**Subject: Quadcopter test stands for our laboratories**

We run the drone laboratories of a group of technical colleges, and our own technicians repair the equipment. We need a 450 class quadcopter (450 mm between opposite rotor axes) fixed to a six-component force meter on a floor stand, so that students can measure lift and moments without flying. We would take 500 a year.

We fit our own 254 mm propellers. Each pulls up to 7.5 N, 30 N in all, in bursts of up to 30 s. They clamp on 3 mm shafts with at least 10 mm free. The motors run at 11,100 rpm unloaded, from 11.1 V and 530 W. Rotors must be balanced to ISO 21940-11, G6.3.

Our force meter is 70 mm across and 20 mm high, rated 250 N and 6 N m. Its outer ring takes four M4 screws from above on a 60 mm circle; its hub has four M4 threads on a 24 mm circle. Our camera bracket needs two M8 threads, 56 mm apart, close below the meter.

The rooms are dry, with smooth floors. The rig must stand loose with a factor of 2 against tipping, whichever rotors pull. Some sites will bolt it down. It must stay within 300 x 300 mm of floor, 600 mm of height and 10 kg, with the propellers at least 450 mm up. A stop used from 2 m away must cut the motors, and so must the loss of its connection.

The aircraft must lift off whole with hand tools and stand on a bench. Its front must be obvious. We want to replace a broken arm, or a motor's shaft or bearings, without buying the whole assembly.

We aim at €600 each, without the force meter. We understand that you have woodworking, welding, sheet metal, printing and machining in house, and suppliers for castings, mouldings, extrusions, grinding, coatings and electronics.

---

## What loads the rig

The worst tipping case is two neighbouring rotors at full pull. Their axes lie 450/2/√2 = 159 mm from the centre lines, so on the force meter they give 15 N x 0.159 m = 2.4 N m, within its 6 N m. With a base reaching 125 mm from the centre, they tip the rig with 15 x (0.159 + 0.125) = 4.3 N m. The other two lie 34 mm beyond the tipping edge, so their lift would slightly steady the rig.

## A stand that is heavy enough and keeps its post out of the wash

| Choice | Options | Decision |
|---|---|---|
| Column | Beech block; spruce block; welded steel tube | Beech. Spruce is too light; the tube needs welded end plates and paint |
| Base | Bare column; column with two feet | Feet. The bare column has a factor of only 1.1 |
| Aircraft's fixing | Clamp its legs; bolt through the centre | Through bolts, which keep the flexible legs out of the measured path |
| Arms | Printed nylon; moulded | Moulded: 2,000 a year share one tool |
| Motors | Complete; wound stator with our own metal parts | Own parts, so that a shaft can be replaced alone |

The post is 100 x 190 x 390 mm. In beech it weighs 7.4 dm³ x 0.72 = 5.3 kg. Without the stop station the rig weighs 8.42 kg, so it resists 82.6 N x 0.125 m = 10.3 N m, a factor of 2.4. Spruce at 0.45 kg/dm³ would bring that to about 1.85.

The post's corners lie at the rim of the propeller discs, so the wash passes beside it. Its height puts the propellers above 520 mm.

Each foot is 250 mm of 76.2 x 76.2 x 6.35 mm aluminium angle. Two M8 bolts pass through both feet and the post. Four further holes take floor anchors.

## Joining aircraft and force meter without a bypass

An aluminium block, 72 x 104 x 40 mm, spreads the meter's load over the post and holds the camera bracket's M8 threads. Above the meter, a 5 mm adapter plate sits on the hub and clears the fixed ring by 1.5 mm. If they touched, load would pass round the gauges.

Four M5 x 90 bolts are locked into the adapter. They pass through a 5 mm spacer, the bottom plate, a 35 mm pillar and the top plate. Four nuts at 1.5 N m hold the aircraft, a quarter of the meter's moment range. The pillars' spigots keep them in the bottom plate when the aircraft comes off.

## Two plates and four arms

The arms form an X, which leaves 318 - 254 = 64 mm between neighbouring propellers. Each arm is 35 mm deep at its root, where four screws hold it to the top plate and two to the bottom plate. At radius 80 mm, thrust bends it with 7.5 N x 145 mm = 1.09 N m. Two 3 mm rails, 11.2 mm deep, have a section modulus of 125 mm³, so the stress is about 9 MPa before allowing for rounded edges. That is low for glass-filled nylon.

The legs end 52 mm below the arms' tops, about 10 mm lower than the screw ends under the flight controller, so the aircraft stands on a bench. Two white and two red arms tell its ends apart and come from the same mould.

The bottom plate is also the power distribution board, which saves a separate board and its fixings.

## Motors that come apart

The propeller sits directly on the motor's shaft. Lifting 7.5 N with a 0.0507 m² disc ideally takes 7.5^1.5/√(2 x 1.2 x 0.0507) = 59 W, or about 98 W at an assumed 60% efficiency. The motor gives 0.09 N m steadily and 0.11 N m for a minute. At that peak, 98 W needs 890 rad/s, or 8,500 rpm. The propeller must therefore be shallow enough in pitch to turn that fast; a steeper one overloads the motor.

Lift passes from the shaft through a clip and washer to the lower bearing, and from there to a shoulder in the base. A collar on the upper bearing carries the rotor's weight. End play is 0.15 mm. The frame takes the motor torque through four M3 screws.

G6.3 allows 6.3/1,162 = 0.0054 mm of offset. For a rotor of about 25 g that is 0.135 g mm, so each one is trimmed with putty.

## Pieces and processes

| Piece | Material | Process, and what it asks |
|---|---|---|
| Post | Beech | Sawn and drilled; plain block |
| Feet | 6061-T6 | Sawn from angle, drilled in a jig |
| Fixture block, adapter | 6061-T6 | Milled; each register and its holes cut together |
| Pillars | 6061-T6 | Sawn from tube, ends turned |
| Plates | FR4, 1.6 mm | Drilled and routed by the board supplier |
| Arms | PA6-GF30 | Moulded; 0.7 to 1° draft on deep walls, one slide for the leg windows |
| Motor base, rotor cap | 6061-T6 | Turned, milled, anodised |
| Rotor ring | S235 | Turned from tube, plated |
| Shaft | Stainless 420 | Turned, hardened, ground either side of its collar |
| Heat spreader | 5052-H32 | Laser-cut flat |
| Controller boards | FR4 | Etched and reflowed |

Bought parts include the wound stators, magnets, 683 bearings, inserts, receiver, plugs, stop station and fasteners.

## Power, stopping and cables

Four motors at 12 A draw 48 A, or 533 W, through one 60 A plug and a main switch on the bottom plate. Each speed controller has its own 20 A fuse and is taped beneath its arm. Its phase wires rise through the truss to plugs on top; on one arm they pass round the side.

The stop's closed contact holds the main switch on. Pressing it, unplugging it or cutting its lead removes the drive supply without using a processor. Coiled slack lets the station stand about 2.5 m away.

The power and stop leads cross from the measured side to the fixed side. They must hang slack, and the meter is zeroed with them in place.

## Assembly and repair

1. Build the motors, fit them to the arms, and join the arms to the bottom plate.
2. Add the controllers and wiring while the plate is open; then fit the pillars and top plate.
3. Bolt the feet to the post on a flat floor. Add the block, then the meter from above.
4. Lock the long bolts into the adapter on the bench, screw the adapter to the hub, and lower the aircraft over the bolts.

To open a motor, undo its four screws and pull the clip below its base. The rotor then lifts out. The shaft is pressed out of its cap after loosening a set screw. With a new shaft, the rotor must be balanced again.

## Check against the request

| Target | Verdict |
|---|---|
| 450 mm rotor diagonal | Met: 2 x 225 mm |
| 10 mm free shaft | Met: 11.9 mm |
| 7.5 N per rotor for 30 s | To be tested with the chosen propellers |
| 11.1 V, 530 W, 11,100 rpm | Met by rating; speed to be tested |
| G6.3 balance | To be tested on every rotor |
| Meter range | Met: 30 of 250 N and 2.4 of 6 N m in use |
| Meter and camera interfaces | Met: four M4 screws each on 60 and 24 mm circles; two M8 threads 56 mm apart, 22 mm below the meter |
| Tipping factor 2, loose | Met: 2.4 |
| Optional floor fixing | Met: four holes |
| 300 x 300 mm of floor | Met: 252 x 250 mm, without loose cables and stop |
| 600 mm height | Met: 539 mm over the long bolts |
| 10 kg | 8.55 kg by estimate without blade guards; to be weighed with them |
| Propellers 450 mm up | Met: above 520 mm |
| Stop from 2 m, safe if disconnected | Reach met: about 2.5 m; cut-off to be tested |
| Lifts off whole, stands on a bench | Met: four nuts, after unplugging |
| Front obvious | Not shown: arm colours tell the ends apart, but a mark must name the front |
| Single parts replaceable | Arm and shaft met, with the work noted below; bearings missed until their compound is changed and a trial draws them out cold |
| €600 | Not costed; suppliers' prices for 500 a year are needed before release. Served by the beech post, stock angle, shared arm mould and combined bottom plate |

Four weak spots remain. I accept the fourth; the first and third must be mended, and the second is open:

- A push of 10.3/0.497 = 21 N at the top plate tips the loose rig; while two neighbouring rotors pull, (10.3 - 4.3)/0.497 = 12 N is enough. Busy rooms should use the anchors. Blades can still turn when it lands, so before release they need guards on the post. That need is missed. Guards must reach past the blades, 225 + 127 = 352 mm from the centre, survive the fall and weigh at most 10 - 8.55 = 1.45 kg. Their shape, their strength and how far they disturb the air have to be worked out.
- Pressing down on one motor with about 27 N puts 6 N m on the meter. The buyer has yet to tell us what overload it survives; without a margin there, the adapter needs stops that take the load first.
- The bearings are held with a strong retaining compound, Loctite 648. It needs heat to remove, which also reaches the glued stator. At about 250 °C, that ruins its glue and enamel. It must give way to a medium-strength one, meant for bearings that must come out again. A puller grips only the inner ring, so before release a trial must show that the outer ring comes out with it, cold.
- Changing an arm may mean unsoldering the three sockets on its phase wires.

The model doesn't have the blade guards or the front's mark yet, nor the parts of the main switch, the fuses and the controllers' processors and regulators, which must be chosen and drawn before the cut-off can be tested.

design.py (build123d, millimetres) builds the pieces and their assembly, and ends with product, the parts list, where each made piece names the folder of its shop programs. Its other words: bodies: what moves as one, the first standing still; joins: how the copies of a body hold; joints: a tree, each at 0 in the pose drawn; holds_by: the pair that keeps a setting, or hand, or load; flexible: thin and springy; cables: drawn only; order: each copy with the way it comes from, and how far; show: about six seconds of the product at work; in_place: wound, tied or threaded where it sits; carries: the load of its use; yearly: how many are made in a year; spec: the ratings, loads, sizes and flows of such a product; drives: what moves each axis; tolerances: datums, sizes and fits that matter, by piece. Part 1 of 3:

FILE: design.py
"""A 450 class quadcopter without propellers, bolted to a six-component force meter on a timber post."""
import functools
import math

from build123d import *


# ---- Stand
POST_W, POST_L, POST_EDGE = 100, 190, 2
POST_H = 390
ANGLE_LEG, ANGLE_T, ANGLE_L = 76.2, 6.35, 250  # two feet of 3 x 3 x 1/4 inch angle
POST_BOLT_Y, POST_BOLT_Z, POST_BOLT_L, POST_HOLE_D, POST_WASHER_T = (-50, 50), 56, 130, 10, 1.6  # M8
ANCHOR_X, ANCHOR_Y = 50, (-100, 100)  # for M8 floor anchors, where the site asks for them
BLOCK_W, BLOCK_L, BLOCK_H = 72, 104, 40
EDGE_BREAK, WOOD_HEAD_D = 0.4, 10
WOOD_SCREWS = [(x, y) for x in (-28.5, 28.5) for y in (-43, 43)]
WOOD_SCREW_L, PILOT_D, PILOT_DEPTH = 80, 3.5, 40
SIDE_HOLE_Y, SIDE_HOLE_Z = (-28, 28), 18
SIDE_HOLE_D, SIDE_CORE_D, SIDE_THREAD, SIDE_DRILLED = 8, 6.8, 14, 19  # M8
METER_D, METER_H, METER_RING_H = 70, 20, 17
METER_BORE, METER_HUB_D, METER_BEAM, METER_BEAM_Z, METER_LID_T = 48, 32, 4, 9, 2
METER_SPIGOT_D, METER_SPIGOT_H, METER_OUTLET, METER_OUTLET_Z, METER_SOCKET_R = 20, 2, 165, 6, 18
METER_FOOT_PCD, METER_HUB_PCD, DOWEL_ANGLE, DOWEL_D, DOWEL_L, DOWEL_IN = 60, 24, 45, 3, 8, 5
METER_SCREW_L, METER_SINK_D, METER_SINK_H, METER_CORE_D, METER_THREAD, METER_DRILLED = 20, 7.5, 4.5, 3.3, 10, 13  # M4
ADAPTER_L, ADAPTER_W, ADAPTER_T = 92, 66, 5
ADAPTER_CORNER = 16  # lets a key and the arms' lower screws past
ADAPTER_RECESS, BLOCK_RECESS, DOWEL_HOLE_L, REGISTER_PLAY = 1.5, 3, 6, 0.1
UPRIGHT_X, UPRIGHT_Y, UPRIGHT_L = 38.5, 12, 90
NUT_H, WASHER_T = 4.7, 1  # ISO 4032 and ISO 7089, M5
STANDOFF_D, STANDOFF_H = 10, 5
PILLAR_D, PILLAR_SPIGOT_D, PILLAR_SPIGOT_H, PILLAR_HOLE_D = 9.5, 7.1, 1.2, 7.3
CLEAR = {2.5: 2.9, 3: 3.4, 4: 4.5, 5: 5.5, 8: 9}  # ISO 273, medium

# ---- Arm: x is the radius from the frame's centre, z = 0 its top face
MOTOR_R, ARM_H = 225, 35
ARM_ANGLES = (45, 135, 225, 315)  # white, white, red, red
ARM_DRAFT, RIB_DRAFT, TOP_EDGE, LOW_EDGE = 1, 0.7, 0.5, 2
ROOT_R, ROOT_W, TONGUE_W, TONGUE_H, TONGUE_T, TONGUE_RIM = 28, 30, 24, 5.5, 4, 1.7
FOOT_R, FOOT_Y, FOOT_L, FORK_W, WEB_T, WEB_H = 52.5, 11, 8, 14, 2.2, 11
INNER_R, INNER_Y = 33.5, 8
EYE_R, EYE_L, EYE_W, EYE_EDGE = 43, 19, 12, 0.5
TRUSS_R, NODE_R, NODE_PITCH, NODES = 69, 82, 24, 6
RAIL_T, SPINE_T, RIB_T, RIB_CORNER, DECK_T, LEDGE_W = 3, 2.8, 1.8, 0.8, 2.4, 4.6
HAUNCH_RADIUS, HAUNCH_END, BEAM_H, TAPER_R, TAPER_H = 24, 86, 11.8, 188, 8
PAD_D, PAD_T, PAD_FLOOR, PAD_FLARE = 40, 4.5, 2.2, 9
PAD_RELIEF_D, PAD_VENT_Y, PAD_HUB_D, PAD_BOSS_D = 8, 12, 12.4, 7.4
LEG_T, LEG_H = 6, 52
LEG = [(204, 0.5 - PAD_T), (208, -LEG_H), (222, -LEG_H), (241, 0.5 - PAD_T)]
LEG_WINDOWS = [[(208.5, -PAD_T), (210, -25.5), (228, -21.5), (235.5, -PAD_T)], [(210.5, -30), (212, -47.5), (219, -47.5), (226.5, -26.5)]]
INSERT_D, INSERT_L, FRAME_SCREW_L = 3.5, 4, 6  # the hole for an M2.5 heat-set insert, whose knurl is larger
HEEL_R, TOE_R = FOOT_R - FOOT_L / 2, FOOT_R + FOOT_L / 2
KNEE_R = TOE_R + 2
BEAM_SLOPE = (BEAM_H - TAPER_H) / (TAPER_R - KNEE_R)
FOOT_HOLES = [(FOOT_R, -FOOT_Y), (FOOT_R, FOOT_Y)]
INNER_HOLES = [(INNER_R, -INNER_Y), (INNER_R, INNER_Y)]

# ---- Centre plates
BOARD_T, PLATE_RIM = 1.6, 2.2
TOP_CORNER_R, TOP_CORNER_W, TOP_WAIST, TOP_BORE = 59.5, 28, 46, 27
STRAP_SLOT_R, STRAP_SLOT_L, STRAP_SLOT_W = 21.5, 27, 10
SPARE_HOLE_R, SPARE_DIAGONAL_R = 31, 23.5
BOTTOM_L, BOTTOM_W, BOTTOM_FLAT, TAB_W, TAB_ROOT, TAB_CORNER = 180, 116, 54, 56, 57, 4
SIDE_WINDOW_Y, TAB_WINDOW_X, FORK_WINDOW_R = 46, 49, 50
FEED_PAD_R, FEED_PAD_Y, MAIN_PAD_X, MAIN_PAD_Y = 36, 5, 7, -30
BRANCH_AT, BRANCH_PITCH, BRANCH_HOLE = (8, 31), 4, 1.1
STOP_SOCKET_AT = (0, -54.5)

# ---- Motor A2212: z = 0 is its foot, with the usual 16 x 19 cross of M3 holes
MOTOR_HOLES = [(d / 2 * math.cos(math.radians(a)), d / 2 * math.sin(math.radians(a))) for d, a in ((16, 45), (19, 135), (16, 225), (19, 315))]
MOTOR_D, BASE_FOOT_D, BASE_T, BASE_RIM = 27.7, 24.5, 4, 1.2
RING_Z, RING_H, RING_BORE, RING_EDGE = 4.6, 15.7, 25.7, 0.2
CAP_BAND, CAP_H, CAP_TOP_D, CAP_HUB_D, CAP_HUB_H, VENT_D, VENT_R = 1.4, 5, 18, 8.5, 1.5, 6.5, 8
SHAFT_D, SHAFT_TOP = 3, 38.7
SCALLOP_D, SCALLOP_R, SCALLOP_H = 16, 16, 2.6
LEAD_SLEEVE_R, LEAD_SLEEVE_L, LEAD_Z = 14.2, 5, 1.9
TUBE_D, TUBE_TOP, TUBE_BORE, SHOULDER_D = 9, 21, 6, 11
BASE_VENT_D, BASE_VENT_R, LEAD_SLOT_W, LEAD_SLOT_R = 4, 9, 6, 9.5
BASE_VENT_ANGLES = (-90, 0, 90)
STATOR_D, STATOR_Z, STATOR_H, TEETH, TOOTH_W, SHOE_T, SLOT_GAP, YOKE_D, COIL_END = 22, 6.5, 13, 12, 1.6, 0.9, 1.4, 12, 1.5
MAGNETS, MAGNET_W, MAGNET_H, AIR_GAP, GLUE_LINE = 14, 4, 12, 0.25, 0.02
CAP_SPIGOT_H, CAP_ROOM_D, CAP_PRESS, SHAFT_PRESS, LEAD_IN = 1.5, 23.4, 0.04, 0.02, 0.3
NOTCH_W, NOTCH_H = 4.1, 1.5  # the spigot's notches space the magnets
BEARING_D, BEARING_W, BEARING_RACE, BALL_D, BALL_CIRCLE = 7, 3, 4.3, 1.2, 5  # 683ZZ, radial play MC4
BEARING_PRESS, JOURNAL_PLAY = 0.01, 0.01  # only the outer rings are tight
COLLAR_D, COLLAR_H, THRUST_D, THRUST_T, END_PLAY = 3.9, 0.5, 4.3, 0.5, 0.15  # collar and groove on the shaft set the play
GROOVE_D, GROOVE_W, CLIP_D, CLIP_T, SHAFT_TAIL = 2.3, 0.65, 6, 0.6, 2.8  # DIN 6799
SET_SCREW_Z, SET_SCREW_L, SET_SINK_D, SET_SINK_R, FLAT_DEPTH, FLAT_L = 3.1, 5, 2.4, 7, 0.25, 3.2  # M2
BALANCE_D, BALANCE_R, BALANCE_DEPTH = 3.5, 8.5, 1.6  # blind hole inside the cap, which offsets the set screw's open bore
MOTOR_SCREW_L = 8
CAP_Z = RING_Z + RING_H
CAP_CEILING, CAP_TOP = TUBE_TOP + COLLAR_H - CAP_Z, CAP_H + CAP_HUB_H
JOURNAL_D, CAP_SEAT_D = SHAFT_D - JOURNAL_PLAY, SHAFT_D + SHAFT_PRESS
GROOVE_Z = -THRUST_T - END_PLAY - CLIP_T

# ---- Speed controller: the origin is the middle of its board's underside, x toward the motor
ESC_RADII = (110, 98, 98, 98)
ESC_L, ESC_W, SLEEVE_T, SLEEVE_CORNER, NOSE_L, NOSE_W = 40, 23, 0.3, 1.5, 14, 16
LOGIC_ROOM, FET_SIZE, FET_H, FET_X, PHASE_PITCH, PHASE_PAD_X = 3.5, 3.3, 1, (6.6, 15.4), 7.2, 11
ESC_FEED_X, ESC_FEED_Y, ESC_SIGNAL_X, ESC_SIGNAL_Y = -17.2, 7, -13, 3.7
SPREADER_X, SPREADER_L, SPREADER_W, SPREADER_T, SPREADER_CORNER, GAP_PAD_T = 11, 17, 20, 1.52, 1.5, 0.5
CAN_D, CAN_L, CAN_PITCH = 8, 12, 3.5
SLEEVE_TOP, SLEEVE_FLOOR = BOARD_T + LOGIC_ROOM, -FET_H - GAP_PAD_T - SPREADER_T
SLEEVE_MID = (SLEEVE_TOP + SLEEVE_FLOOR) / 2

# ---- Plugs, tape and strap
BULLET_D, BULLET_PIN_D, BULLET_PIN_L, SOCKET_L, PLUG_L, BULLET_PITCH = 4.8, 3.5, 8, 20, 14, 5
BULLET_R, SIDE_BULLET_R = 147, 180
CONTACT_GRIP = 0.04  # sockets are this much narrower than their pins
SIDE_BULLETS = [(-2.45, -1.5), (-6.8, -4), (-2.45, -6.5)]  # from the rail's face and the arm's top
TAPE_W, TAPE_T, ROOT_TAPE_R, INNER_TAPE_R, OUTER_TAPE_R = 15, 0.25, 86, 101.5, 152
T_PLUG_W, T_PLUG_T, T_PLUG_L, T_SOCKET_L, T_PITCH, BLADE_W, BLADE_T, BLADE_OUT, TAG_L = 14, 8, 7, 13, 7, 4, 1, 7, 5
JST_W, JST_T, JST_L, JST_PITCH = 6.5, 3.6, 16, 2.5
MAIN_WIRE_D, FEED_WIRE_D, PHASE_WIRE_D, THIN_WIRE_D, SIGNAL_WIRE_D, METER_CABLE_D, STOP_LEAD_D = 4, 2.3, 1.8, 1.8, 1.2, 4, 3
MAIN_BOOT_L, THIN_BOOT_L, CHAFE_SLEEVE_L, SHRINK_GRIP = 20, 15, 22, 0.08
LEAD_PITCH = PHASE_WIRE_D + 0.1
USB_GRIP, USB_SHELL = (28, 16, 8), (12, 12, 4.5)  # USB type A
STRAP_W, STRAP_T, BATTERY_PAD = 20, 1.2, (22, 38, 3.5)  # the pad stands 1 above the screw heads
STRAP_ARCH = [(-18, 0), (-22.5, 12), (-17, 23), (-2, 27.5), (13, 25), (23.5, 19), (24.5, 10), (18, 0)]  # above the top plate

# ---- Flight controller: the origin is the middle of its board's underside
FC_X, FC_L, FC_W, FC_CORNER, SPACER_H = 70, 48, 44, 2, 5
FC_HOLES, FC_SCREW_L = 30.5, 14  # the usual 30.5 mm square of M3 holes
PIN_PITCH, PIN_W, PIN_HOLE, HEADER_X, SERVO_PLUG_L = 2.54, 0.64, 1, -17.5, 14
BUZZER_AT, BUZZER_D, BUZZER_H, BUZZER_PITCH = (17, 6), 9, 5.5, 4
SENSE_AT, SERIAL_AT = (21.2, 18.3), (8.2, -19.5)
CHANNELS, RECEIVER_CHANNEL = 5, 3  # the receiver's plug sits between those of the speed controllers
RECEIVER_X, RECEIVER, AERIAL_D, AERIAL_L = -10, (26, 18, 6), 1.2, 30

# ---- JST board connectors, whose poles lie along y
ZH = {"pitch": 1.5, "hole": 0.7, "width": 3.5, "ends": 3, "height": 4.5, "grip": 1.1}
PH = {"pitch": 2, "hole": 0.8, "width": 4.5, "ends": 3.9, "height": 6, "grip": 2}
SOCKET_WALL, SOCKET_FLOOR = 0.5, 0.8

# ---- Emergency stop station, on the floor at the end of its lead
STOP_BOX, STOP_CORNER, STOP_H, STOP_BASE_H, STOP_WALL, STOP_FIXING = 68, 5, 53, 27, 2.5, (40, 54)
STOP_COLLAR_D, STOP_COLLAR_H, STOP_BARREL_D, STOP_STEM_D, STOP_CONTACTS = 29.5, 11, 22, 18, (10, 36, 30)
STOP_HEAD_D, STOP_HEAD_H, STOP_RISE, STOP_TRAVEL = 40, 19, 39, 5
GLAND_D, GLAND_THREAD, GLAND_FLATS, GLAND_H, GLAND_NUT = 12.5, 8, 15, 21, (18, 5)  # PG7

# ---- Supply: three lithium cells
VOLTS, MOTOR_AMPS, BRANCH_AMPS = 11.1, 12, 2

# ---- Heights above the floor
METER_Z = POST_H + BLOCK_H
ADAPTER_Z = METER_Z + METER_H - ADAPTER_RECESS
BOTTOM_Z = ADAPTER_Z + ADAPTER_T + STANDOFF_H
DECK_Z = BOTTOM_Z + BOARD_T
ARM_Z = DECK_Z + ARM_H
FC_Z = DECK_Z + SPACER_H
UPRIGHTS = [(x, y) for x in (-UPRIGHT_X, UPRIGHT_X) for y in (-UPRIGHT_Y, UPRIGHT_Y)]

UP = (Align.CENTER, Align.CENTER, Align.MIN)
DOWN = (Align.CENTER, Align.CENTER, Align.MAX)


def polar(radius, angle):
    return (radius * math.cos(math.radians(angle)), radius * math.sin(math.radians(angle)))


def on_arm(angle, radius, aside):
    return tuple(Vector(radius, aside).rotate(Axis.Z, angle))[:2]


def pin_row(middle, pitch, poles, angle):
    return [tuple(Vector(middle) + Vector(polar((k - (poles - 1) / 2) * pitch, angle)))[:2] for k in range(poles)]


METER_FOOT_HOLES = [polar(METER_FOOT_PCD / 2, a) for a in range(0, 360, 90)]
METER_HUB_HOLES = [polar(METER_HUB_PCD / 2, a) for a in range(0, 360, 90)]
FOOT_DOWEL, HUB_DOWEL = polar(METER_FOOT_PCD / 2, DOWEL_ANGLE), polar(METER_HUB_PCD / 2, DOWEL_ANGLE)
CAP_VENTS = [polar(VENT_R, a) for a in range(45, 360, 90)]
BASE_VENTS = [polar(BASE_VENT_R, a) for a in BASE_VENT_ANGLES]
FC_SCREWS = [(x * FC_HOLES / 2, y * FC_HOLES / 2) for x in (-1, 1) for y in (-1, 1)]
FETS = [(x, k * PHASE_PITCH) for x in FET_X for k in (-1, 0, 1)]
TOP_SCREWS = [on_arm(a, *at) for a in ARM_ANGLES for at in FOOT_HOLES + INNER_HOLES]
BOTTOM_SCREWS = [on_arm(a, *at) for a in ARM_ANGLES for at in FOOT_HOLES]
CHANNEL_Y = [((CHANNELS - 1) / 2 - k) * PIN_PITCH for k in range(CHANNELS)]
SENSE_PINS, SERIAL_PINS = pin_row(SENSE_AT, ZH["pitch"], 2, -90), pin_row(SERIAL_AT, ZH["pitch"], 3, 0)
STOP_PINS, BRANCH_PINS = pin_row(STOP_SOCKET_AT, PH["pitch"], 2, 0), pin_row(BRANCH_AT, BRANCH_PITCH, 2, 0)


def drafted(face, way, angle):
    """A prism on a face, which narrows by the draft angle along its way."""
    prism = Solid.extrude(face, way)
    sides = [f for f in prism.faces() if abs(f.normal_at().dot(Vector(way).normalized())) < 0.5]
    return prism.draft(sides, Plane(face.center(), z_dir=way), angle)


# ---------------------------------------------------------------- Stand


def make_post():
    with BuildPart() as post:
        with BuildSketch():
            RectangleRounded(POST_W, POST_L, POST_EDGE)
        extrude(amount=POST_H)
        with Locations(*[(x, y, POST_H) for x, y in WOOD_SCREWS]):
            Cylinder(PILOT_D / 2, PILOT_DEPTH, align=DOWN, mode=Mode.SUBTRACT)
            with Locations((0, 0, -PILOT_DEPTH)):
                Cone(0, PILOT_D / 2, 0.3 * PILOT_D, align=DOWN, mode=Mode.SUBTRACT)
        with Locations(Plane.YZ), Locations(*[(y, POST_BOLT_Z) for y in POST_BOLT_Y]):
            Hole(POST_HOLE_D / 2)
    return post.part


def make_post_foot():
    """The origin is the middle of its heel."""
    with BuildPart() as foot:
        with BuildSketch(Plane.XZ):
            Rectangle(ANGLE_LEG, ANGLE_T, align=Align.MIN)
            Rectangle(ANGLE_T, ANGLE_LEG, align=Align.MIN)
        extrude(amount=ANGLE_L / 2, both=True)
        with Locations(Plane.YZ), Locations(*[(y, POST_BOLT_Z) for y in POST_BOLT_Y]):
            Hole(CLEAR[8] / 2)
        with Locations(*[(ANCHOR_X, y) for y in ANCHOR_Y]):
            Hole(CLEAR[8] / 2)
    return foot.part


def make_fixture_block():
    with BuildPart() as block:
        Box(BLOCK_W, BLOCK_L, BLOCK_H, align=UP)
        chamfer(block.edges().filter_by(Plane.XY), EDGE_BREAK)
        with Locations((0, 0, BLOCK_H)):
            with Locations(*WOOD_SCREWS):
                CounterSinkHole(CLEAR[5] / 2, WOOD_HEAD_D / 2, counter_sink_angle=90)
            Hole(METER_SPIGOT_D / 2, BLOCK_RECESS)
            Cone(METER_SPIGOT_D / 2, METER_SPIGOT_D / 2 + EDGE_BREAK, EDGE_BREAK, align=DOWN, mode=Mode.SUBTRACT)
            with Locations(FOOT_DOWEL):
                CounterSinkHole(DOWEL_D / 2, DOWEL_D / 2 + LEAD_IN, DOWEL_HOLE_L, 90)
            with Locations(*METER_FOOT_HOLES):
                CounterSinkHole(2, 2 + LEAD_IN, METER_THREAD, 90)
                Hole(METER_CORE_D / 2, METER_DRILLED)
        with Locations(Plane.YZ.offset(BLOCK_W / 2)), Locations(*[(y, SIDE_HOLE_Z) for y in SIDE_HOLE_Y]):
            CounterSinkHole(SIDE_HOLE_D / 2, SIDE_HOLE_D / 2 + EDGE_BREAK, SIDE_THREAD, 90)
            Cylinder(SIDE_CORE_D / 2, SIDE_DRILLED, align=DOWN, mode=Mode.SUBTRACT)
    return block.part


def make_meter_flexure():
    """The force meter's ring, four gauged beams and measuring hub."""
    with BuildPart() as flexure:
        Cylinder(METER_D / 2, METER_RING_H, align=UP)
        chamfer(flexure.edges().filter_by(GeomType.CIRCLE), 0.6)
        Hole(METER_BORE / 2)
        with Locations((0, 0, METER_BEAM_Z)):
            Cylinder((METER_HUB_D - REGISTER_PLAY) / 2, METER_H - METER_BEAM_Z, align=UP)
            for turn in (0, 90):
                Box(METER_BORE + 2, METER_BEAM, METER_BEAM, rotation=(0, 0, turn), align=UP)
        chamfer(flexure.edges().sort_by(Axis.Z)[-1], LEAD_IN)
        with Locations(*[(x, y, METER_RING_H) for x, y in METER_FOOT_HOLES]):
            CounterBoreHole(CLEAR[4] / 2, METER_SINK_D / 2, METER_SINK_H)
        with Locations(*[(x, y, METER_H) for x, y in METER_HUB_HOLES]):
            Cylinder(2, 9, align=DOWN, mode=Mode.SUBTRACT)
        for z, at in ((0, FOOT_DOWEL), (METER_H - DOWEL_IN, HUB_DOWEL)):
            with BuildSketch(Plane.XY.offset(z)), Locations(at):
                SlotOverall(DOWEL_D + 1, DOWEL_D + 0.04, rotation=DOWEL_ANGLE)
            extrude(amount=DOWEL_IN, mode=Mode.SUBTRACT)
        with Locations(Rot(0, 0, METER_OUTLET) * Pos(METER_D / 2, 0, METER_OUTLET_Z)):
            Cylinder(METER_CABLE_D / 2 + 0.2, (METER_D - METER_BORE) / 2 + 1, rotation=(0, 90, 0), align=DOWN, mode=Mode.SUBTRACT)
    return flexure.part


def make_meter_base_lid():
    with BuildPart() as lid:
        Cylinder(METER_BORE / 2, METER_LID_T, align=UP)
        Cylinder((METER_SPIGOT_D - REGISTER_PLAY) / 2, METER_SPIGOT_H, align=DOWN)
        chamfer(lid.edges().sort_by(Axis.Z)[0], LEAD_IN)
    return lid.part


def make_meter_cover():
    with BuildPart() as cover:
        Cylinder(METER_BORE / 2, 1, align=DOWN)
        Hole(METER_HUB_D / 2 + 0.5)  # clear of the hub, so that no load passes round the beams
    return cover.part


def make_meter_amplifier():
    with BuildPart() as amplifier:
        Cylinder(METER_BORE / 2 - 2, BOARD_T, align=UP)
        with Locations((0, 0, BOARD_T)):
            Box(10, 10, 1.4, align=UP)
            with PolarLocations(12, 6):
                Box(5, 4, 1.2, align=UP)  # one bridge amplifier for each component
            with PolarLocations(METER_SOCKET_R, 1, METER_OUTLET):
                Box(4, 8, 4.6, align=UP)  # cable socket
    return amplifier.part


def make_strain_gauge():
    with BuildPart() as gauge:
        Box(6, 3, 0.2, align=UP)
    return gauge.part


def make_adapter_plate():
    with BuildPart() as adapter:
        with BuildSketch():
            RectangleRounded(ADAPTER_L, ADAPTER_W, ADAPTER_CORNER)
        extrude(amount=ADAPTER_T)
        chamfer(adapter.edges().filter_by(Plane.XY), EDGE_BREAK)
        Cylinder(METER_HUB_D / 2, ADAPTER_RECESS, align=UP, mode=Mode.SUBTRACT)
        Cone(METER_HUB_D / 2 + EDGE_BREAK, METER_HUB_D / 2, EDGE_BREAK, align=UP, mode=Mode.SUBTRACT)
        for places, d in ((UPRIGHTS, 5), (METER_HUB_HOLES, CLEAR[4]), ([HUB_DOWEL], DOWEL_D)):
            with Locations(*places):
                Hole(d / 2)
        with Locations(*UPRIGHTS):
            Cone(2.5 + EDGE_BREAK, 2.5, EDGE_BREAK, align=UP, mode=Mode.SUBTRACT)
    return adapter.part


def make_pillar():
    """It stands between the plates round an upright; its spigot keeps it in the bottom plate when the airframe is lifted off."""
    bore, spigot, outside = CLEAR[5] / 2, PILLAR_SPIGOT_D / 2, PILLAR_D / 2
    with BuildPart() as pillar:
        with BuildSketch(Plane.XZ) as section:
            Polygon((bore, -PILLAR_SPIGOT_H), (spigot, -PILLAR_SPIGOT_H), (spigot, 0), (outside, 0), (outside, ARM_H), (bore, ARM_H), align=None)
            ends = section.vertices().group_by(Axis.Y)
            chamfer(ends[0] + ends[-1], LEAD_IN)
        revolve()
    return pillar.part


# ---------------------------------------------------------------- Arm


def beam_z(r):
    """Height of the truss's underside at radius r."""
    return -BEAM_H + (r - KNEE_R) * BEAM_SLOPE


@functools.cache
def arm_plan(inset=0):
    """The arm from above: tongue, root, waisted beam and round motor pad."""
    flare = math.radians(PAD_FLARE)
    rim = (MOTOR_R - PAD_D / 2 * math.sin(flare), PAD_D / 2 * math.cos(flare))
    corners = [(ROOT_R, TONGUE_W / 2, 5.5), (HEEL_R - 5, TONGUE_W / 2, 3.5), (HEEL_R - 1.5, ROOT_W / 2, 3.5), (TRUSS_R - 3, ROOT_W / 2, 60)]
    with BuildSketch() as plan:
        with BuildLine():
            Polyline((ROOT_R, 0), *[c[:2] for c in corners])
            TangentArc(rim, corners[-1][:2], tangent=(-math.cos(flare), -math.sin(flare)))
            mirror(about=Plane.XZ)
            ThreePointArc(rim, (MOTOR_R + PAD_D / 2, 0), (rim[0], -rim[1]))
        make_face()
        for x, _, radius in corners:
            fillet([v for v in plan.vertices() if abs(v.X - x) < 0.01 and abs(v.Y) > 1], radius)
        if inset:
            offset(amount=-inset)
    return plan.sketch


def half_width(r):
    return (arm_plan().face() & Edge.make_line((r, 0), (r, PAD_D))).edges()[0].length


def arm_side():
    """The arm from the side: tongue, foot, haunch, tapering beam and pad."""
    tip = MOTOR_R + PAD_D
    with BuildSketch(Plane.XZ) as side:
        with BuildLine():
            Polyline((0, 1), (0, -TONGUE_H), (HEEL_R - 0.5, -TONGUE_H), (HEEL_R, -ARM_H), (TOE_R, -ARM_H), (KNEE_R, -BEAM_H),
                     (TAPER_R, -TAPER_H), (MOTOR_R - PAD_D / 2 - 3, -PAD_T), (tip, -PAD_T), (tip, 1), close=True)
        make_face()
        for x, radius in ((HEEL_R - 0.5, 7), (KNEE_R, HAUNCH_RADIUS), (TAPER_R, 40)):
            fillet([v for v in side.vertices() if abs(v.X - x) < 0.01], radius)
    return side.sketch


def arm_leg():
    with BuildPart() as leg:
        with BuildSketch(Plane.XZ) as outline:
            Polygon(*LEG, align=None)
            fillet(outline.vertices().group_by(Axis.Y)[0], 2)
        extrude(amount=LEG_T, both=True)
        with BuildSketch(Plane.YZ):
            Trapezoid(LEG_T, LEG_H + 1, 90 - RIB_DRAFT, rotation=180, align=(Align.CENTER, Align.MIN))
        extrude(amount=2 * MOTOR_R, mode=Mode.INTERSECT)
        fillet([e for f in leg.faces().sort_by(SortBy.AREA)[-2:] for e in f.edges() if e.center().Z < -PAD_T], RIB_CORNER)
    return leg.part


def arm_hollows():
    """What is cored from below: the room between the haunches, the fork between the feet, and the tongue inside its rim."""
    below = Plane.XY.offset(-ARM_H - 1)
    with BuildSketch(below) as between_haunches:
        add(arm_plan(RAIL_T + 0.5))
        with Locations((TOE_R + 0.6, 0)):
            Rectangle(HAUNCH_END - TOE_R, ROOT_W, align=(Align.MIN, Align.CENTER), mode=Mode.INTERSECT)
    with BuildSketch(below) as fork, Locations((TOE_R + 0.6 - WEB_T, 0)):
        Rectangle(TOE_R - ROOT_R, FORK_W, align=(Align.MAX, Align.CENTER))
    with BuildSketch(Plane.XY.offset(-TONGUE_T)) as under_tongue:
        add(arm_plan(TONGUE_RIM))
        with Locations((HEEL_R - 0.6, 0)):
            Rectangle(HEEL_R, ROOT_W, align=(Align.MAX, Align.CENTER), mode=Mode.INTERSECT)
    with BuildPart() as hollows:
        add(drafted(between_haunches.sketch.face(), (0, 0, ARM_H + 1 - DECK_T), RIB_DRAFT))
        with BuildSketch(Plane.XZ):
            Polygon((TRUSS_R - RAIL_T, 0), (TRUSS_R - RAIL_T + 0.2, beam_z(TRUSS_R) + 0.6), (HAUNCH_END - 4, beam_z(HAUNCH_END - 4) + 0.6),
                    (HAUNCH_END + 1, beam_z(HAUNCH_END) - 1), (HAUNCH_END + 1, 0), align=None)
        extrude(amount=ROOT_W, both=True, mode=Mode.SUBTRACT)
        add(drafted(fork.sketch.face(), (0, 0, ARM_H + 1 - TONGUE_T), RIB_DRAFT))
        add(drafted(under_tongue.sketch.face(), (0, 0, -BEAM_H), -RIB_DRAFT))
        with BuildSketch(Plane.YZ.offset(FOOT_R)) as arch:
            with Locations((0, -ARM_H - 1)):
                Trapezoid(FORK_W, ARM_H + 1 - WEB_H, 90 - RIB_DRAFT, align=(Align.CENTER, Align.MIN))
            fillet(arch.vertices().group_by(Axis.Y)[-1], 3)
        extrude(amount=FOOT_L)
    return hollows.part


@functools.cache
def arm_body():
    """The arm as its underside shapes it, before the truss and the pad are pierced from above."""
    with BuildPart() as body:
        add(drafted(arm_plan().face(), (0, 0, -ARM_H - 1), ARM_DRAFT))
        extrude(arm_side(), amount=PAD_D, both=True, mode=Mode.INTERSECT)
        sides = [e for e in body.edges() if e.geom_type != GeomType.LINE or abs(e.center().Y) > 1]
        fillet([e for e in sides if e.bounding_box().max.Z < -1 and e.center().X > TOE_R], LOW_EDGE)
        fillet(body.faces().sort_by(Axis.Z)[-1].edges(), TOP_EDGE)
        add(arm_hollows(), mode=Mode.SUBTRACT)
        add(arm_leg())
        with Locations(*[(x, y, -ARM_H) for x, y in FOOT_HOLES]):
            Cylinder(INSERT_D / 2, INSERT_L + 1, align=UP, mode=Mode.SUBTRACT)
            Cone(1.65, 1.45, ARM_H / 2 - 1, align=UP, mode=Mode.SUBTRACT)  # cores out the foot
    return body.part


def truss_windows():
    """Triangles between the rails, the spine and the crossed diagonals."""
    nodes = [NODE_R + k * NODE_PITCH for k in range(NODES)]
    knots = [(r - NODE_PITCH / 2, half_width(r - NODE_PITCH / 2) - RAIL_T / 2) for r in nodes]
    with BuildSketch(Plane.XY.offset(0.5)) as windows:
        add(arm_plan(RAIL_T))
        with Locations((TRUSS_R, SPINE_T / 2)):
            Rectangle(MOTOR_R - TRUSS_R, PAD_D, align=(Align.MIN, Align.MIN), mode=Mode.INTERSECT)
        with Locations((MOTOR_R, 0)):
            Circle(PAD_D / 2, mode=Mode.SUBTRACT)
        for r, y in knots:
            for node in (n for n in nodes if abs(n - r) < NODE_PITCH):
                SlotCenterPoint(((r + node) / 2, y / 2), (r, y), RIB_T, mode=Mode.SUBTRACT)
        offset(amount=-RIB_CORNER)
        offset(amount=RIB_CORNER)
        mirror(about=Plane.XZ)
    return windows.sketch


def truss_ledges():
    """What the windows spare: a flange along each rail's lower edge, and the floor beside the pad."""
    last = NODE_R + (NODES - 1) * NODE_PITCH
    with BuildPart() as ledges:
        with BuildSketch(Plane.XZ):
            Polygon((TOE_R, beam_z(TOE_R) + DECK_T), (TOE_R, -ARM_H), (MOTOR_R, -ARM_H), (MOTOR_R, PAD_FLOOR - PAD_T),
                    (last, PAD_FLOOR - PAD_T), (TAPER_R, DECK_T - TAPER_H), align=None)
        extrude(amount=PAD_D, both=True)
        with BuildSketch():
            add(arm_plan(LEDGE_W))
            with Locations((last - 2, 0)):
                Rectangle(MOTOR_R, PAD_D, align=(Align.MAX, Align.CENTER), mode=Mode.INTERSECT)
        extrude(amount=-ARM_H, mode=Mode.SUBTRACT)
    return ledges.part


@functools.cache
def arm_pockets():
    """What is cored from above: truss windows, the pad's trays and holes, the cable eye and the insert holes."""
    above = Plane.XY.offset(0.5)
    with BuildSketch(above) as eye, Locations((EYE_R, 0)):
        SlotOverall(EYE_L, EYE_W)
    with BuildSketch(above) as eye_rim, Locations((EYE_R, 0)):
        SlotCenterToCenter(EYE_L - EYE_W, EYE_W + 2 * (EYE_EDGE + above.origin.Z))
    with BuildPart() as pockets:
        add([drafted(f, (0, 0, -BEAM_H - 2), RIB_DRAFT) for f in truss_windows().faces()])
        add(truss_ledges(), mode=Mode.SUBTRACT)
        add(drafted(eye.sketch.face(), (0, 0, -TONGUE_T - 1), ARM_DRAFT))
        add(drafted(eye_rim.sketch.face(), (0, 0, -EYE_EDGE - 1), 45))
        with BuildSketch(Plane((MOTOR_R, 0, 0.5))):
            Circle(PAD_D / 2 - RAIL_T)
            Circle(PAD_HUB_D / 2, mode=Mode.SUBTRACT)
            with Locations(*MOTOR_HOLES):
                Circle(PAD_BOSS_D / 2, mode=Mode.SUBTRACT)
            for turn in (45, -45):
                Rectangle(PAD_D, RIB_T, rotation=turn, mode=Mode.SUBTRACT)
        extrude(amount=PAD_FLOOR - PAD_T - 0.5)
        with Locations((MOTOR_R, 0, 0.5)):
            with Locations((0, 0), (0, PAD_VENT_Y), (0, -PAD_VENT_Y)):
                Cone(PAD_RELIEF_D / 2, PAD_RELIEF_D / 2 + 0.1, PAD_T + 0.5, align=DOWN)
            with Locations(*MOTOR_HOLES):
                Cylinder(CLEAR[3] / 2, PAD_T + 0.5, align=DOWN)
        with Locations(above):
            with Locations(*INNER_HOLES):
                Cylinder(INSERT_D / 2, TONGUE_T + 1, align=DOWN)
            with Locations(*FOOT_HOLES):
                Cylinder(INSERT_D / 2, INSERT_L + 1.5, align=DOWN)
                Cone(1.45, 1.65, ARM_H / 2 - 0.5, align=DOWN)
    return pockets.part


def leg_windows(reach=LEG_T):
    """The two openings of the A-shaped leg, which widen toward +y as far as reach."""
    with BuildSketch(Plane.XZ.offset(LEG_T / 2 + 1)) as windows:
        for corners in LEG_WINDOWS:
            Polygon(*corners, align=None)
        fillet([v for v in windows.vertices() if v.Y < -PAD_T - 1], 1.5)
    return [drafted(f, (0, reach + LEG_T / 2 + 1, 0), -ARM_DRAFT).split(Plane.XY.offset(-PAD_T), Keep.BOTTOM) for f in windows.sketch.faces()]


def make_arm():
    with BuildPart() as arm:
        add(arm_body())
        add(arm_pockets(), mode=Mode.SUBTRACT)
        add(leg_windows(), mode=Mode.SUBTRACT)
    return arm.part


# ---------------------------------------------------------------- Centre plates


def make_top_plate():
    corner = Vector(TOP_CORNER_R, TOP_CORNER_W / 2)
    with BuildPart() as plate:
        with BuildSketch() as outline:
            with BuildLine():
                for a in ARM_ANGLES:
                    before, after, following = (Vector(corner.X, s * corner.Y).rotate(Axis.Z, a + turn) for s, turn in ((-1, 0), (1, 0), (-1, 90)))
                    Line(before, after)
                    ThreePointArc(after, polar(TOP_WAIST, a + 45), following)
            make_face()
            fillet(outline.vertices(), 3)
            Circle(TOP_BORE / 2, mode=Mode.SUBTRACT)
            with PolarLocations(STRAP_SLOT_R, 4):
                SlotOverall(STRAP_SLOT_L, STRAP_SLOT_W, rotation=90, mode=Mode.SUBTRACT)
            with PolarLocations(UPRIGHT_X, 4):
                SlotCenterToCenter(2 * UPRIGHT_Y, CLEAR[5] + 0.1, rotation=90, mode=Mode.SUBTRACT)
            with PolarLocations(EYE_R, 4, ARM_ANGLES[0]):
                SlotOverall(EYE_L, EYE_W, mode=Mode.SUBTRACT)
            for r, start in ((SPARE_HOLE_R, 0), (SPARE_DIAGONAL_R, ARM_ANGLES[0])):
                with PolarLocations(r, 4, start):
                    Circle(CLEAR[3] / 2, mode=Mode.SUBTRACT)
            with Locations(*TOP_SCREWS):
                Circle(CLEAR[2.5] / 2, mode=Mode.SUBTRACT)
        extrude(amount=BOARD_T)
    return plate.part


def make_bottom_plate():
    """Frame plate, main switch and power distribution board in one."""
    with BuildPart() as plate:
        with BuildSketch() as outline:
            quarter = [(BOTTOM_L / 2, TAB_W / 2 - TAB_CORNER), (BOTTOM_L / 2 - TAB_CORNER, TAB_W / 2), (TAB_ROOT, TAB_W / 2), (BOTTOM_FLAT / 2, BOTTOM_W / 2)]
            half = quarter + [(-x, y) for x, y in reversed(quarter)]
            Polygon(*half, *[(-x, -y) for x, y in half], align=None)
            fillet([v for v in outline.vertices() if abs(v.X) < TAB_ROOT + 1], 10)
            with GridLocations(0, 2 * SIDE_WINDOW_Y, 1, 2):
                RectangleRounded(31, 12, 2, mode=Mode.SUBTRACT)
            with GridLocations(2 * TAB_WINDOW_X, 0, 2, 1):
                RectangleRounded(8, 24, 2, mode=Mode.SUBTRACT)
            with PolarLocations(FORK_WINDOW_R, 4, ARM_ANGLES[0]):
                RectangleRounded(11, 10, 1.5, mode=Mode.SUBTRACT)
            with GridLocations(2 * FC_X, FC_HOLES, 2, 2):
                SlotCenterToCenter(FC_HOLES, CLEAR[3], mode=Mode.SUBTRACT)
            SlotOverall(37, CLEAR[3], mode=Mode.SUBTRACT)
            with GridLocations(0, 18, 1, 2):
                SlotOverall(27, CLEAR[3], mode=Mode.SUBTRACT)
            for places, d in ((UPRIGHTS, PILLAR_HOLE_D), (BOTTOM_SCREWS, CLEAR[2.5]), (BRANCH_PINS, BRANCH_HOLE), (STOP_PINS, PH["hole"])):
                with Locations(*places):
                    Circle(d / 2, mode=Mode.SUBTRACT)
        extrude(amount=BOARD_T)
    return plate.part


def strap_room(grow):
    """The room that the empty battery strap encloses, seen from the front; z = 0 is the top plate's upper face."""
    (left, _), (right, _) = STRAP_ARCH[0], STRAP_ARCH[-1]
    with BuildSketch() as room:
        with BuildLine():
            Spline(*STRAP_ARCH, tangents=((0, 1), (0, -1)), tangent_scalars=(0.7, 0.7))
            FilletPolyline((right, 0), (right, -BOARD_T), (left, -BOARD_T), (left, 0), radius=1)
        make_face()
        if grow:
            offset(amount=grow)
    return room.sketch


def make_strap_loop_tape():
    with BuildPart() as tape:
        with BuildSketch(Plane.XZ):
            add(strap_room(STRAP_T))
            add(strap_room(0), mode=Mode.SUBTRACT)
        extrude(amount=STRAP_W / 2, both=True)
    return tape.part


def make_strap_hook_tape():
    """The hook end, which laps over the arch and closes the strap."""
    with BuildPart() as tape:
        with BuildSketch(Plane.XZ):
            add(strap_room(2 * STRAP_T))
            add(strap_room(STRAP_T), mode=Mode.SUBTRACT)
            Polygon((-40, 12), (12, 12), (40, 32), (40, 40), (-40, 40), align=None, mode=Mode.INTERSECT)
        extrude(amount=STRAP_W / 2, both=True)
    return tape.part


def make_battery_pad():
    with BuildPart() as pad:
        Box(*BATTERY_PAD, align=UP)
    return pad.part


# ---------------------------------------------------------------- Motor


def make_motor_base():
    seat, tube = (BEARING_D - BEARING_PRESS) / 2, TUBE_D / 2 - GLUE_LINE
    with BuildPart() as base:
        with BuildSketch(Plane.XZ):
            Polygon((seat + LEAD_IN, 0), (BASE_FOOT_D / 2, 0), (MOTOR_D / 2, BASE_T - BASE_RIM), (MOTOR_D / 2, BASE_T), (SHOULDER_D / 2, BASE_T),
                    (SHOULDER_D / 2, STATOR_Z), (tube, STATOR_Z), (tube, TUBE_TOP - LEAD_IN), (tube - LEAD_IN, TUBE_TOP), (seat + LEAD_IN, TUBE_TOP),
                    (seat, TUBE_TOP - LEAD_IN), (seat, TUBE_TOP - BEARING_W), (TUBE_BORE / 2, TUBE_TOP - BEARING_W), (TUBE_BORE / 2, BEARING_W),
                    (seat, BEARING_W), (seat, LEAD_IN), align=None)
        revolve()
        with Locations(*MOTOR_HOLES):
            Hole(1.5)
        with Locations(*BASE_VENTS):
            Hole(BASE_VENT_D / 2)
        with BuildSketch(), Locations((-LEAD_SLOT_R - 5, 0)):
            SlotCenterToCenter(10, LEAD_SLOT_W)
        extrude(amount=BASE_T, mode=Mode.SUBTRACT)
        with PolarLocations(SCALLOP_R, 4):
            Cylinder(SCALLOP_D / 2, SCALLOP_H, align=UP, mode=Mode.SUBTRACT)
    return base.part


def make_stator_stack():
    with BuildPart() as stack:
        with BuildSketch():
            Circle(STATOR_D / 2)
            Circle(STATOR_D / 2 - SHOE_T, mode=Mode.SUBTRACT)
            with PolarLocations(STATOR_D / 2, TEETH, 180 / TEETH):
                Rectangle(3, SLOT_GAP, mode=Mode.SUBTRACT)
            with PolarLocations(0, TEETH):
                Rectangle((STATOR_D - SHOE_T) / 2, TOOTH_W, align=(Align.MIN, Align.CENTER))
            Circle(YOKE_D / 2)
            Circle(TUBE_D / 2, mode=Mode.SUBTRACT)
        extrude(amount=STATOR_H)
    return stack.part


def make_stator_winding():
    """Twelve coils, and the ring of wires beneath them that joins the phases."""
    inner, outer = YOKE_D / 2 + 0.2, STATOR_D / 2 - SHOE_T - 0.4
    with BuildPart() as coil:
        for r, width, end in ((inner, 3, COIL_END - 0.5), (outer, 4.6, COIL_END)):
            with BuildSketch(Plane.YZ.offset(r)), Locations((0, STATOR_H / 2)):
                RectangleRounded(width, STATOR_H + 2 * end, 0.4 * width)
        loft()
        Box(STATOR_D, TOOTH_W, STATOR_H, align=UP, mode=Mode.SUBTRACT)
    with BuildPart() as winding:
        with BuildSketch(Plane.XY.offset(-0.4)):
            Circle(inner + 1.4)
            Circle(inner + 0.4, mode=Mode.SUBTRACT)
        extrude(amount=-1)
        with PolarLocations(0, TEETH):
            add(coil.part)
    return winding.part


def plain_ring(bore, outside, height):
    with BuildPart() as ring:
        Cylinder(outside / 2, height, align=UP)
        Hole(bore / 2)
    return ring.part


def make_bearing_outer_ring():
    with BuildPart() as ring:
        add(plain_ring(BEARING_RACE + 0.1, BEARING_D, BEARING_W))
        with Locations((0, 0, 0), (0, 0, BEARING_W)):
            Cylinder(BEARING_D / 2 - 0.6, 0.6, mode=Mode.SUBTRACT)  # the shields lie below the faces
        with Locations((0, 0, BEARING_W / 2)):
            Torus(BALL_CIRCLE / 2, BALL_D / 2)  # the balls as one ring
    return ring.part


def make_bearing_inner_ring():
    with BuildPart() as ring:
        add(plain_ring(SHAFT_D, BEARING_RACE, BEARING_W))
        with Locations((0, 0, BEARING_W / 2)):
            Torus(BALL_CIRCLE / 2, 0.52 * BALL_D, mode=Mode.SUBTRACT)  # raceway
    return ring.part


def make_thrust_washer():
    return plain_ring(SHAFT_D + 0.1, THRUST_D, THRUST_T)


def make_rotor_ring():
    with BuildPart() as ring:
        Cylinder(MOTOR_D / 2, RING_H, align=UP)
        Hole(RING_BORE / 2)
        chamfer(ring.edges().filter_by(GeomType.CIRCLE), RING_EDGE)
    return ring.part


def make_rotor_cap():
    """z = 0 is the shoulder that seats on the rotor ring."""
    bore, spigot, room, end = SHAFT_D / 2, (RING_BORE + CAP_PRESS) / 2, CAP_ROOM_D / 2, -CAP_SPIGOT_H - NOTCH_H
    mouth, pilot = bore + LEAD_IN * math.tan(math.radians(30)), spigot - LEAD_IN / 2
    with BuildPart() as cap:
        with BuildSketch(Plane.XZ):
            Polygon((bore, CAP_CEILING + LEAD_IN), (mouth, CAP_CEILING), (room, CAP_CEILING), (room, end), (pilot, end), (pilot, -CAP_SPIGOT_H),
                    (spigot, LEAD_IN - CAP_SPIGOT_H), (spigot, 0), (MOTOR_D / 2, 0), (MOTOR_D / 2, CAP_BAND), (CAP_TOP_D / 2, CAP_H),
                    (CAP_HUB_D / 2, CAP_H), (CAP_HUB_D / 2, CAP_TOP - LEAD_IN), (CAP_HUB_D / 2 - LEAD_IN, CAP_TOP), (bore, CAP_TOP), align=None)
        revolve()
        with BuildSketch(Plane.XY.offset(end)), PolarLocations(room, MAGNETS):
            Rectangle(NOTCH_W, NOTCH_W)
        extrude(amount=NOTCH_H, mode=Mode.SUBTRACT)
        with Locations(*CAP_VENTS):
            Hole(VENT_D / 2)
        for start, d in ((0, 2), (SET_SINK_R, SET_SINK_D)):
            with BuildSketch(Plane.YZ.offset(start)), Locations((0, SET_SCREW_Z)):
                Circle(d / 2)
            extrude(amount=MOTOR_D, mode=Mode.SUBTRACT)
        with BuildSketch(Plane.XY.offset(CAP_CEILING)), Locations((-BALANCE_R, 0)):
            Circle(BALANCE_D / 2)
        extrude(amount=BALANCE_DEPTH, mode=Mode.SUBTRACT)
    return cap.part


def make_rotor_magnet():
    with BuildPart() as magnet:
        with BuildSketch():
            Circle(RING_BORE / 2 - GLUE_LINE)
            Circle(STATOR_D / 2 + AIR_GAP, mode=Mode.SUBTRACT)
            Rectangle(RING_BORE, MAGNET_W, align=(Align.MIN, Align.CENTER), mode=Mode.INTERSECT)
        extrude(amount=-MAGNET_H)
    return magnet.part


def shaft_profiles():
    """Radius and height of what is ground: the journal up to the collar, and from the collar the cap's seat, its lead-in and the tip."""
    journal, seat, collar, top = JOURNAL_D / 2, CAP_SEAT_D / 2, COLLAR_D / 2, CAP_Z + CAP_TOP
    return ([(journal, -SHAFT_TAIL), (journal, TUBE_TOP), (collar, TUBE_TOP)],
            [(collar, TUBE_TOP + COLLAR_H), (seat, TUBE_TOP + COLLAR_H), (seat, top - LEAD_IN), (journal, top), (journal, SHAFT_TOP)])


def make_motor_shaft():
    lower, upper = shaft_profiles()
    with BuildPart() as shaft:
        with BuildSketch(Plane.XZ):
            Polygon((0, -SHAFT_TAIL), *lower, *upper, (0, SHAFT_TOP), align=None)
        revolve()
        rims = shaft.edges().filter_by(GeomType.CIRCLE).sort_by(Axis.Z)
        chamfer([rims[0], rims[-1]], LEAD_IN)
        with Locations((0, 0, GROOVE_Z)):
            add(plain_ring(GROOVE_D, SHAFT_D + 1, GROOVE_W), mode=Mode.SUBTRACT)
        with Locations((SHAFT_D - FLAT_DEPTH, 0, CAP_Z + SET_SCREW_Z)):
            Box(SHAFT_D, SHAFT_D, FLAT_L, mode=Mode.SUBTRACT)
    return shaft.part


def make_e_clip():
    with BuildPart() as clip:
        with BuildSketch():
            Circle(CLIP_D / 2)
            Circle(GROOVE_D / 2, mode=Mode.SUBTRACT)
            Polygon((0, -0.8), (CLIP_D, -2.2), (CLIP_D, 2.2), (0, 0.8), align=None, mode=Mode.SUBTRACT)
            with Locations(polar(1.4, 125), polar(1.4, -125)):
                Circle(0.65, mode=Mode.SUBTRACT)
        extrude(amount=CLIP_T)
    return clip.part


# ---------------------------------------------------------------- Speed controller


def make_esc_board():
    with BuildPart() as board:
        with BuildSketch():
            RectangleRounded(ESC_L, ESC_W, 1)
        extrude(amount=BOARD_T)
    return board.part


def make_mosfet():
    with BuildPart() as mosfet:
        Box(FET_SIZE, FET_SIZE, FET_H, align=DOWN)
    return mosfet.part


def spreader_outline():
    with BuildSketch() as outline:
        RectangleRounded(SPREADER_L, SPREADER_W, SPREADER_CORNER)
    return outline.sketch


def make_thermal_pad():
    with BuildPart() as pad:
        extrude(spreader_outline(), amount=GAP_PAD_T)
    return pad.part


def make_heat_spreader():
    with BuildPart() as spreader:
        extrude(spreader_outline(), amount=SPREADER_T)
    return spreader.part


def make_esc_capacitor():
    """It lies off the board's inner end, with its leads cranked onto two pads."""
    face, wire = -ESC_L / 2 - NOSE_L + CAN_L, 0.6
    with BuildPart() as capacitor:
        with BuildSketch(Plane.YZ.offset(face)), Locations((0, SLEEVE_MID)):
            Circle(CAN_D / 2)
        extrude(amount=-CAN_L)
        fillet(capacitor.edges().filter_by(GeomType.CIRCLE), 0.6)
        with BuildSketch(Plane.XZ.offset(CAN_PITCH / 2), Plane.XZ.offset(-CAN_PITCH / 2)):
            low = [(face, SLEEVE_MID - wire / 2), (face + 1.5, BOARD_T), (face + 6, BOARD_T)]
            Polygon(*low, *[(x, z + wire) for x, z in reversed(low)], align=None)
        extrude(amount=wire / 2, both=True)
    return capacitor.part


def sleeve_body(grow):
    with BuildPart() as body:
        for x, width in ((ESC_L / 2, ESC_W), (-ESC_L / 2, ESC_W), (-ESC_L / 2 - 5, NOSE_W + 2), (-ESC_L / 2 - NOSE_L, NOSE_W)):
            with BuildSketch(Plane.YZ.offset(x)), Locations((0, SLEEVE_MID)):
                RectangleRounded(width - SHRINK_GRIP + 2 * grow, SLEEVE_TOP - SLEEVE_FLOOR + 2 * grow, SLEEVE_CORNER + grow)
        loft(ruled=True)
    return body.part


def make_esc_sleeve():
    with BuildPart() as sleeve:
        add(sleeve_body(SLEEVE_T))
        add(sleeve_body(0), mode=Mode.SUBTRACT)
    return sleeve.part


# ---------------------------------------------------------------- Flight controller


def make_flight_controller():
    with BuildPart() as board:
        with BuildSketch():
            RectangleRounded(FC_L, FC_W, FC_CORNER)
            with Locations(*FC_SCREWS):
                Circle(CLEAR[3] / 2, mode=Mode.SUBTRACT)
            with Locations((HEADER_X, 0)), GridLocations(PIN_PITCH, PIN_PITCH, 3, CHANNELS):
                Circle(PIN_HOLE / 2, mode=Mode.SUBTRACT)
            with Locations(BUZZER_AT), GridLocations(BUZZER_PITCH, 0, 2, 1):
                Circle(PIN_HOLE / 2, mode=Mode.SUBTRACT)
            with Locations(*SENSE_PINS, *SERIAL_PINS):
                Circle(ZH["hole"] / 2, mode=Mode.SUBTRACT)
        extrude(amount=BOARD_T)
    return board.part

def make_servo_header():
    """Three rows of angled pins; the origin is the middle of its holes, on the board."""
    face = -FC_L / 2 - HEADER_X
    with BuildPart() as header:
        with Locations((face, 0, 0)):
            Box(PIN_PITCH, CHANNELS * PIN_PITCH, 3 * PIN_PITCH, align=(Align.MIN, Align.CENTER, Align.MIN))
        with BuildSketch(*[Plane.XZ.offset(y) for y in CHANNEL_Y]):
            for row in range(3):
                x, z, h = (row - 1) * PIN_PITCH, (row + 0.5) * PIN_PITCH, PIN_W / 2
                Polygon((x - h, -3), (x + h, -3), (x + h, z + h), (face - 6, z + h), (face - 6, z - h), (x - h, z - h), align=None)
        extrude(amount=PIN_W / 2, both=True)
    return header.part


def make_servo_plug():
    with BuildPart() as plug:
        Box(SERVO_PLUG_L, PIN_PITCH - 0.14, 3 * PIN_PITCH, align=(Align.MAX, Align.CENTER, Align.CENTER))
        chamfer(plug.edges().filter_by(Axis.X).group_by(Axis.Y)[-1], 0.6)  # keyed side
        with BuildSketch(Plane.YZ), GridLocations(0, PIN_PITCH, 1, 3):
            Rectangle(PIN_W - CONTACT_GRIP, PIN_W)
        extrude(amount=-7, mode=Mode.SUBTRACT)
    return plug.part


def make_buzzer():
    with BuildPart() as buzzer:
        Cylinder(BUZZER_D / 2, BUZZER_H, align=UP)
        fillet(buzzer.edges().sort_by(Axis.Z)[-1], 0.5)
        with Locations((0, 0, BUZZER_H)):
            Hole(0.9, 1.5)
        with GridLocations(BUZZER_PITCH, 0, 2, 1):
            Cylinder(0.35, 3, align=DOWN)
    return buzzer.part


def connector_length(series, poles):
    return (poles - 1) * series["pitch"] + series["ends"]


def plug_nose(series, poles, grip):
    with BuildPart() as nose:
        Box(series["width"] - 2 * SOCKET_WALL + grip, connector_length(series, poles) - 2 * SOCKET_WALL, series["height"] - SOCKET_FLOOR, align=DOWN)
        chamfer(nose.edges().filter_by(Axis.Z).group_by(Axis.X)[-1], 0.5)  # keyed side
    return nose.part


def make_board_socket(series, poles):
    with BuildPart() as socket:
        Box(series["width"], connector_length(series, poles), series["height"], align=UP)
        with Locations((0, 0, series["height"])):
            add(plug_nose(series, poles, 0), mode=Mode.SUBTRACT)
        with GridLocations(0, series["pitch"], 1, poles):
            Cylinder(0.25, 2.7, align=DOWN)
    return socket.part


def make_board_plug(series, poles):
    with BuildPart() as plug:
        Box(series["width"], connector_length(series, poles), series["grip"], align=UP)
        add(plug_nose(series, poles, CONTACT_GRIP))
    return plug.part


def make_board_spacer():
    return plain_ring(3.2, 6, SPACER_H)


def make_receiver():
    """Its aerial points toward -x, and its lead leaves the other end."""
    length, _, height = RECEIVER
    with BuildPart() as receiver:
        Box(*RECEIVER, align=UP)
        fillet(receiver.edges().filter_by(Axis.Z), 1.5)
        with BuildSketch(Plane.YZ.offset(-length / 2)), Locations((0, height / 2)):
            Circle(AERIAL_D / 2)
        extrude(amount=-AERIAL_L)
    return receiver.part


# ---------------------------------------------------------------- Emergency stop station

STOP_ENTRY = Plane((0, STOP_BOX / 2, STOP_BASE_H / 2), x_dir=(1, 0, 0), z_dir=(0, 1, 0)).location


def make_stop_base():
    with BuildPart() as base:
        with BuildSketch():
            RectangleRounded(STOP_BOX, STOP_BOX, STOP_CORNER)
        extrude(amount=STOP_BASE_H)
        offset(amount=-STOP_WALL, openings=base.faces().sort_by(Axis.Z)[-1])
        with GridLocations(*STOP_FIXING, 2, 2):
            Hole(CLEAR[4] / 2)
        with Locations(STOP_ENTRY):
            Hole(GLAND_D / 2 + 0.1, STOP_WALL)
        with Locations((0, 0, STOP_WALL)):
            Box(*STOP_CONTACTS, align=UP)  # contact block, normally closed
    return base.part


def make_stop_lid():
    with BuildPart() as lid:
        with BuildSketch(Plane.XY.offset(STOP_BASE_H)):
            RectangleRounded(STOP_BOX, STOP_BOX, STOP_CORNER)
        extrude(amount=STOP_H - STOP_BASE_H)
        offset(amount=-STOP_WALL, openings=lid.faces().sort_by(Axis.Z)[0])
        fillet(lid.edges().group_by(Axis.Z)[-1], 2)
        with Locations((0, 0, STOP_H)):
            Hole(STOP_BARREL_D / 2 + 0.1)
            with GridLocations(STOP_BOX - 13, STOP_BOX - 13, 2, 2):
                Hole(3, 1.5)  # sunk lid screws
    return lid.part


def make_stop_collar():
    """z = 0 is the lid's top."""
    with BuildPart() as collar:
        Cylinder(STOP_COLLAR_D / 2, STOP_COLLAR_H, align=UP)
        fillet(collar.edges().group_by(Axis.Z)[-1], 1.2)
        Cylinder(STOP_BARREL_D / 2, 10, align=DOWN)
        with Locations((0, 0, -STOP_WALL)):
            Cylinder(STOP_COLLAR_D / 2, 6.5, align=DOWN)  # fixing ring
        with Locations((0, 0, STOP_COLLAR_H)):
            Hole(STOP_STEM_D / 2 + 0.1, STOP_COLLAR_H + STOP_TRAVEL)
    return collar.part


def make_stop_button():
    """z = 0 is the lid's top."""
    with BuildPart() as button:
        with Locations((0, 0, STOP_RISE)):
            Cylinder(STOP_HEAD_D / 2, STOP_HEAD_H, align=DOWN)
        fillet(button.edges().group_by(Axis.Z)[-1], STOP_HEAD_H / 2)
        fillet(button.edges().group_by(Axis.Z)[0], 1.5)
        Cylinder(STOP_STEM_D / 2, STOP_RISE - STOP_HEAD_H, align=UP)
    return button.part


def make_cable_gland():
    """Body and dome nut, closed on the lead; z = 0 is the wall's outer face."""
    with BuildPart() as gland:
        Cylinder(GLAND_FLATS / 2 - 0.3, GLAND_H, align=UP)
        fillet(gland.edges().group_by(Axis.Z)[-1], 4)
        for z, height in ((0, 5), (6, 7.5)):
            with Locations((0, 0, z)):
                add(hex_head(GLAND_FLATS, height))
        Cylinder(GLAND_D / 2, GLAND_THREAD, align=DOWN)
        Hole(STOP_LEAD_D / 2)
    return gland.part


# ---------------------------------------------------------------- Plugs and tape


def make_bullet_socket():
    """Sleeved; its mouth is at x = 0 and its wire leaves toward -x."""
    r, pin = BULLET_D / 2, (BULLET_PIN_D - CONTACT_GRIP) / 2
    with BuildPart() as socket:
        with BuildSketch():
            Polygon((-SOCKET_L, 0), (-BULLET_PIN_L - 0.5, 0), (-BULLET_PIN_L - 0.5, pin), (0, pin), (0, r), (3 - SOCKET_L, r), (-SOCKET_L, r - 0.8), align=None)
        revolve(axis=Axis.X)
    return socket.part


def make_bullet_plug():
    r, pin = BULLET_D / 2, BULLET_PIN_D / 2
    with BuildPart() as plug:
        with BuildSketch():
            Polygon((-BULLET_PIN_L, 0), (PLUG_L, 0), (PLUG_L, r - 0.8), (PLUG_L - 1.5, r), (0, r), (0, pin), (0.6 - BULLET_PIN_L, pin), (-BULLET_PIN_L, pin - 0.6), align=None)
        revolve(axis=Axis.X)
    return plug.part


T_POLES = [Pos(-T_PITCH / 2, 0), Pos(T_PITCH / 2, 0) * Rot(0, 0, 90)]  # minus and plus stand as a T


def t_housing(length, grip):
    with BuildPart() as housing:
        with BuildSketch():
            RectangleRounded(T_PLUG_W, T_PLUG_T, 1)
            with Locations(*T_POLES):
                Rectangle(BLADE_W, BLADE_T - grip, mode=Mode.SUBTRACT)
        extrude(amount=length)
        with BuildSketch(Plane.XZ), Locations((0, length / 2)), GridLocations(T_PLUG_W, 2, 2, length // 2):
            Circle(0.45)  # finger grooves
        extrude(amount=T_PLUG_T, both=True, mode=Mode.SUBTRACT)
    return housing.part


def make_t_plug():
    return t_housing(T_PLUG_L, 0)


def make_t_socket():
    return t_housing(T_SOCKET_L, CONTACT_GRIP)


def t_contact(start, end):
    with BuildPart() as contact:
        with Locations((0, 0, start)):
            Box(BLADE_W, BLADE_T, end - start, align=UP)
        chamfer(contact.edges().filter_by(Axis.Y), 0.5)
    return contact.part


def make_t_plug_blade():
    return t_contact(-BLADE_OUT, T_PLUG_L + TAG_L)


def make_t_socket_contact():
    return t_contact(BLADE_OUT, T_SOCKET_L + TAG_L)
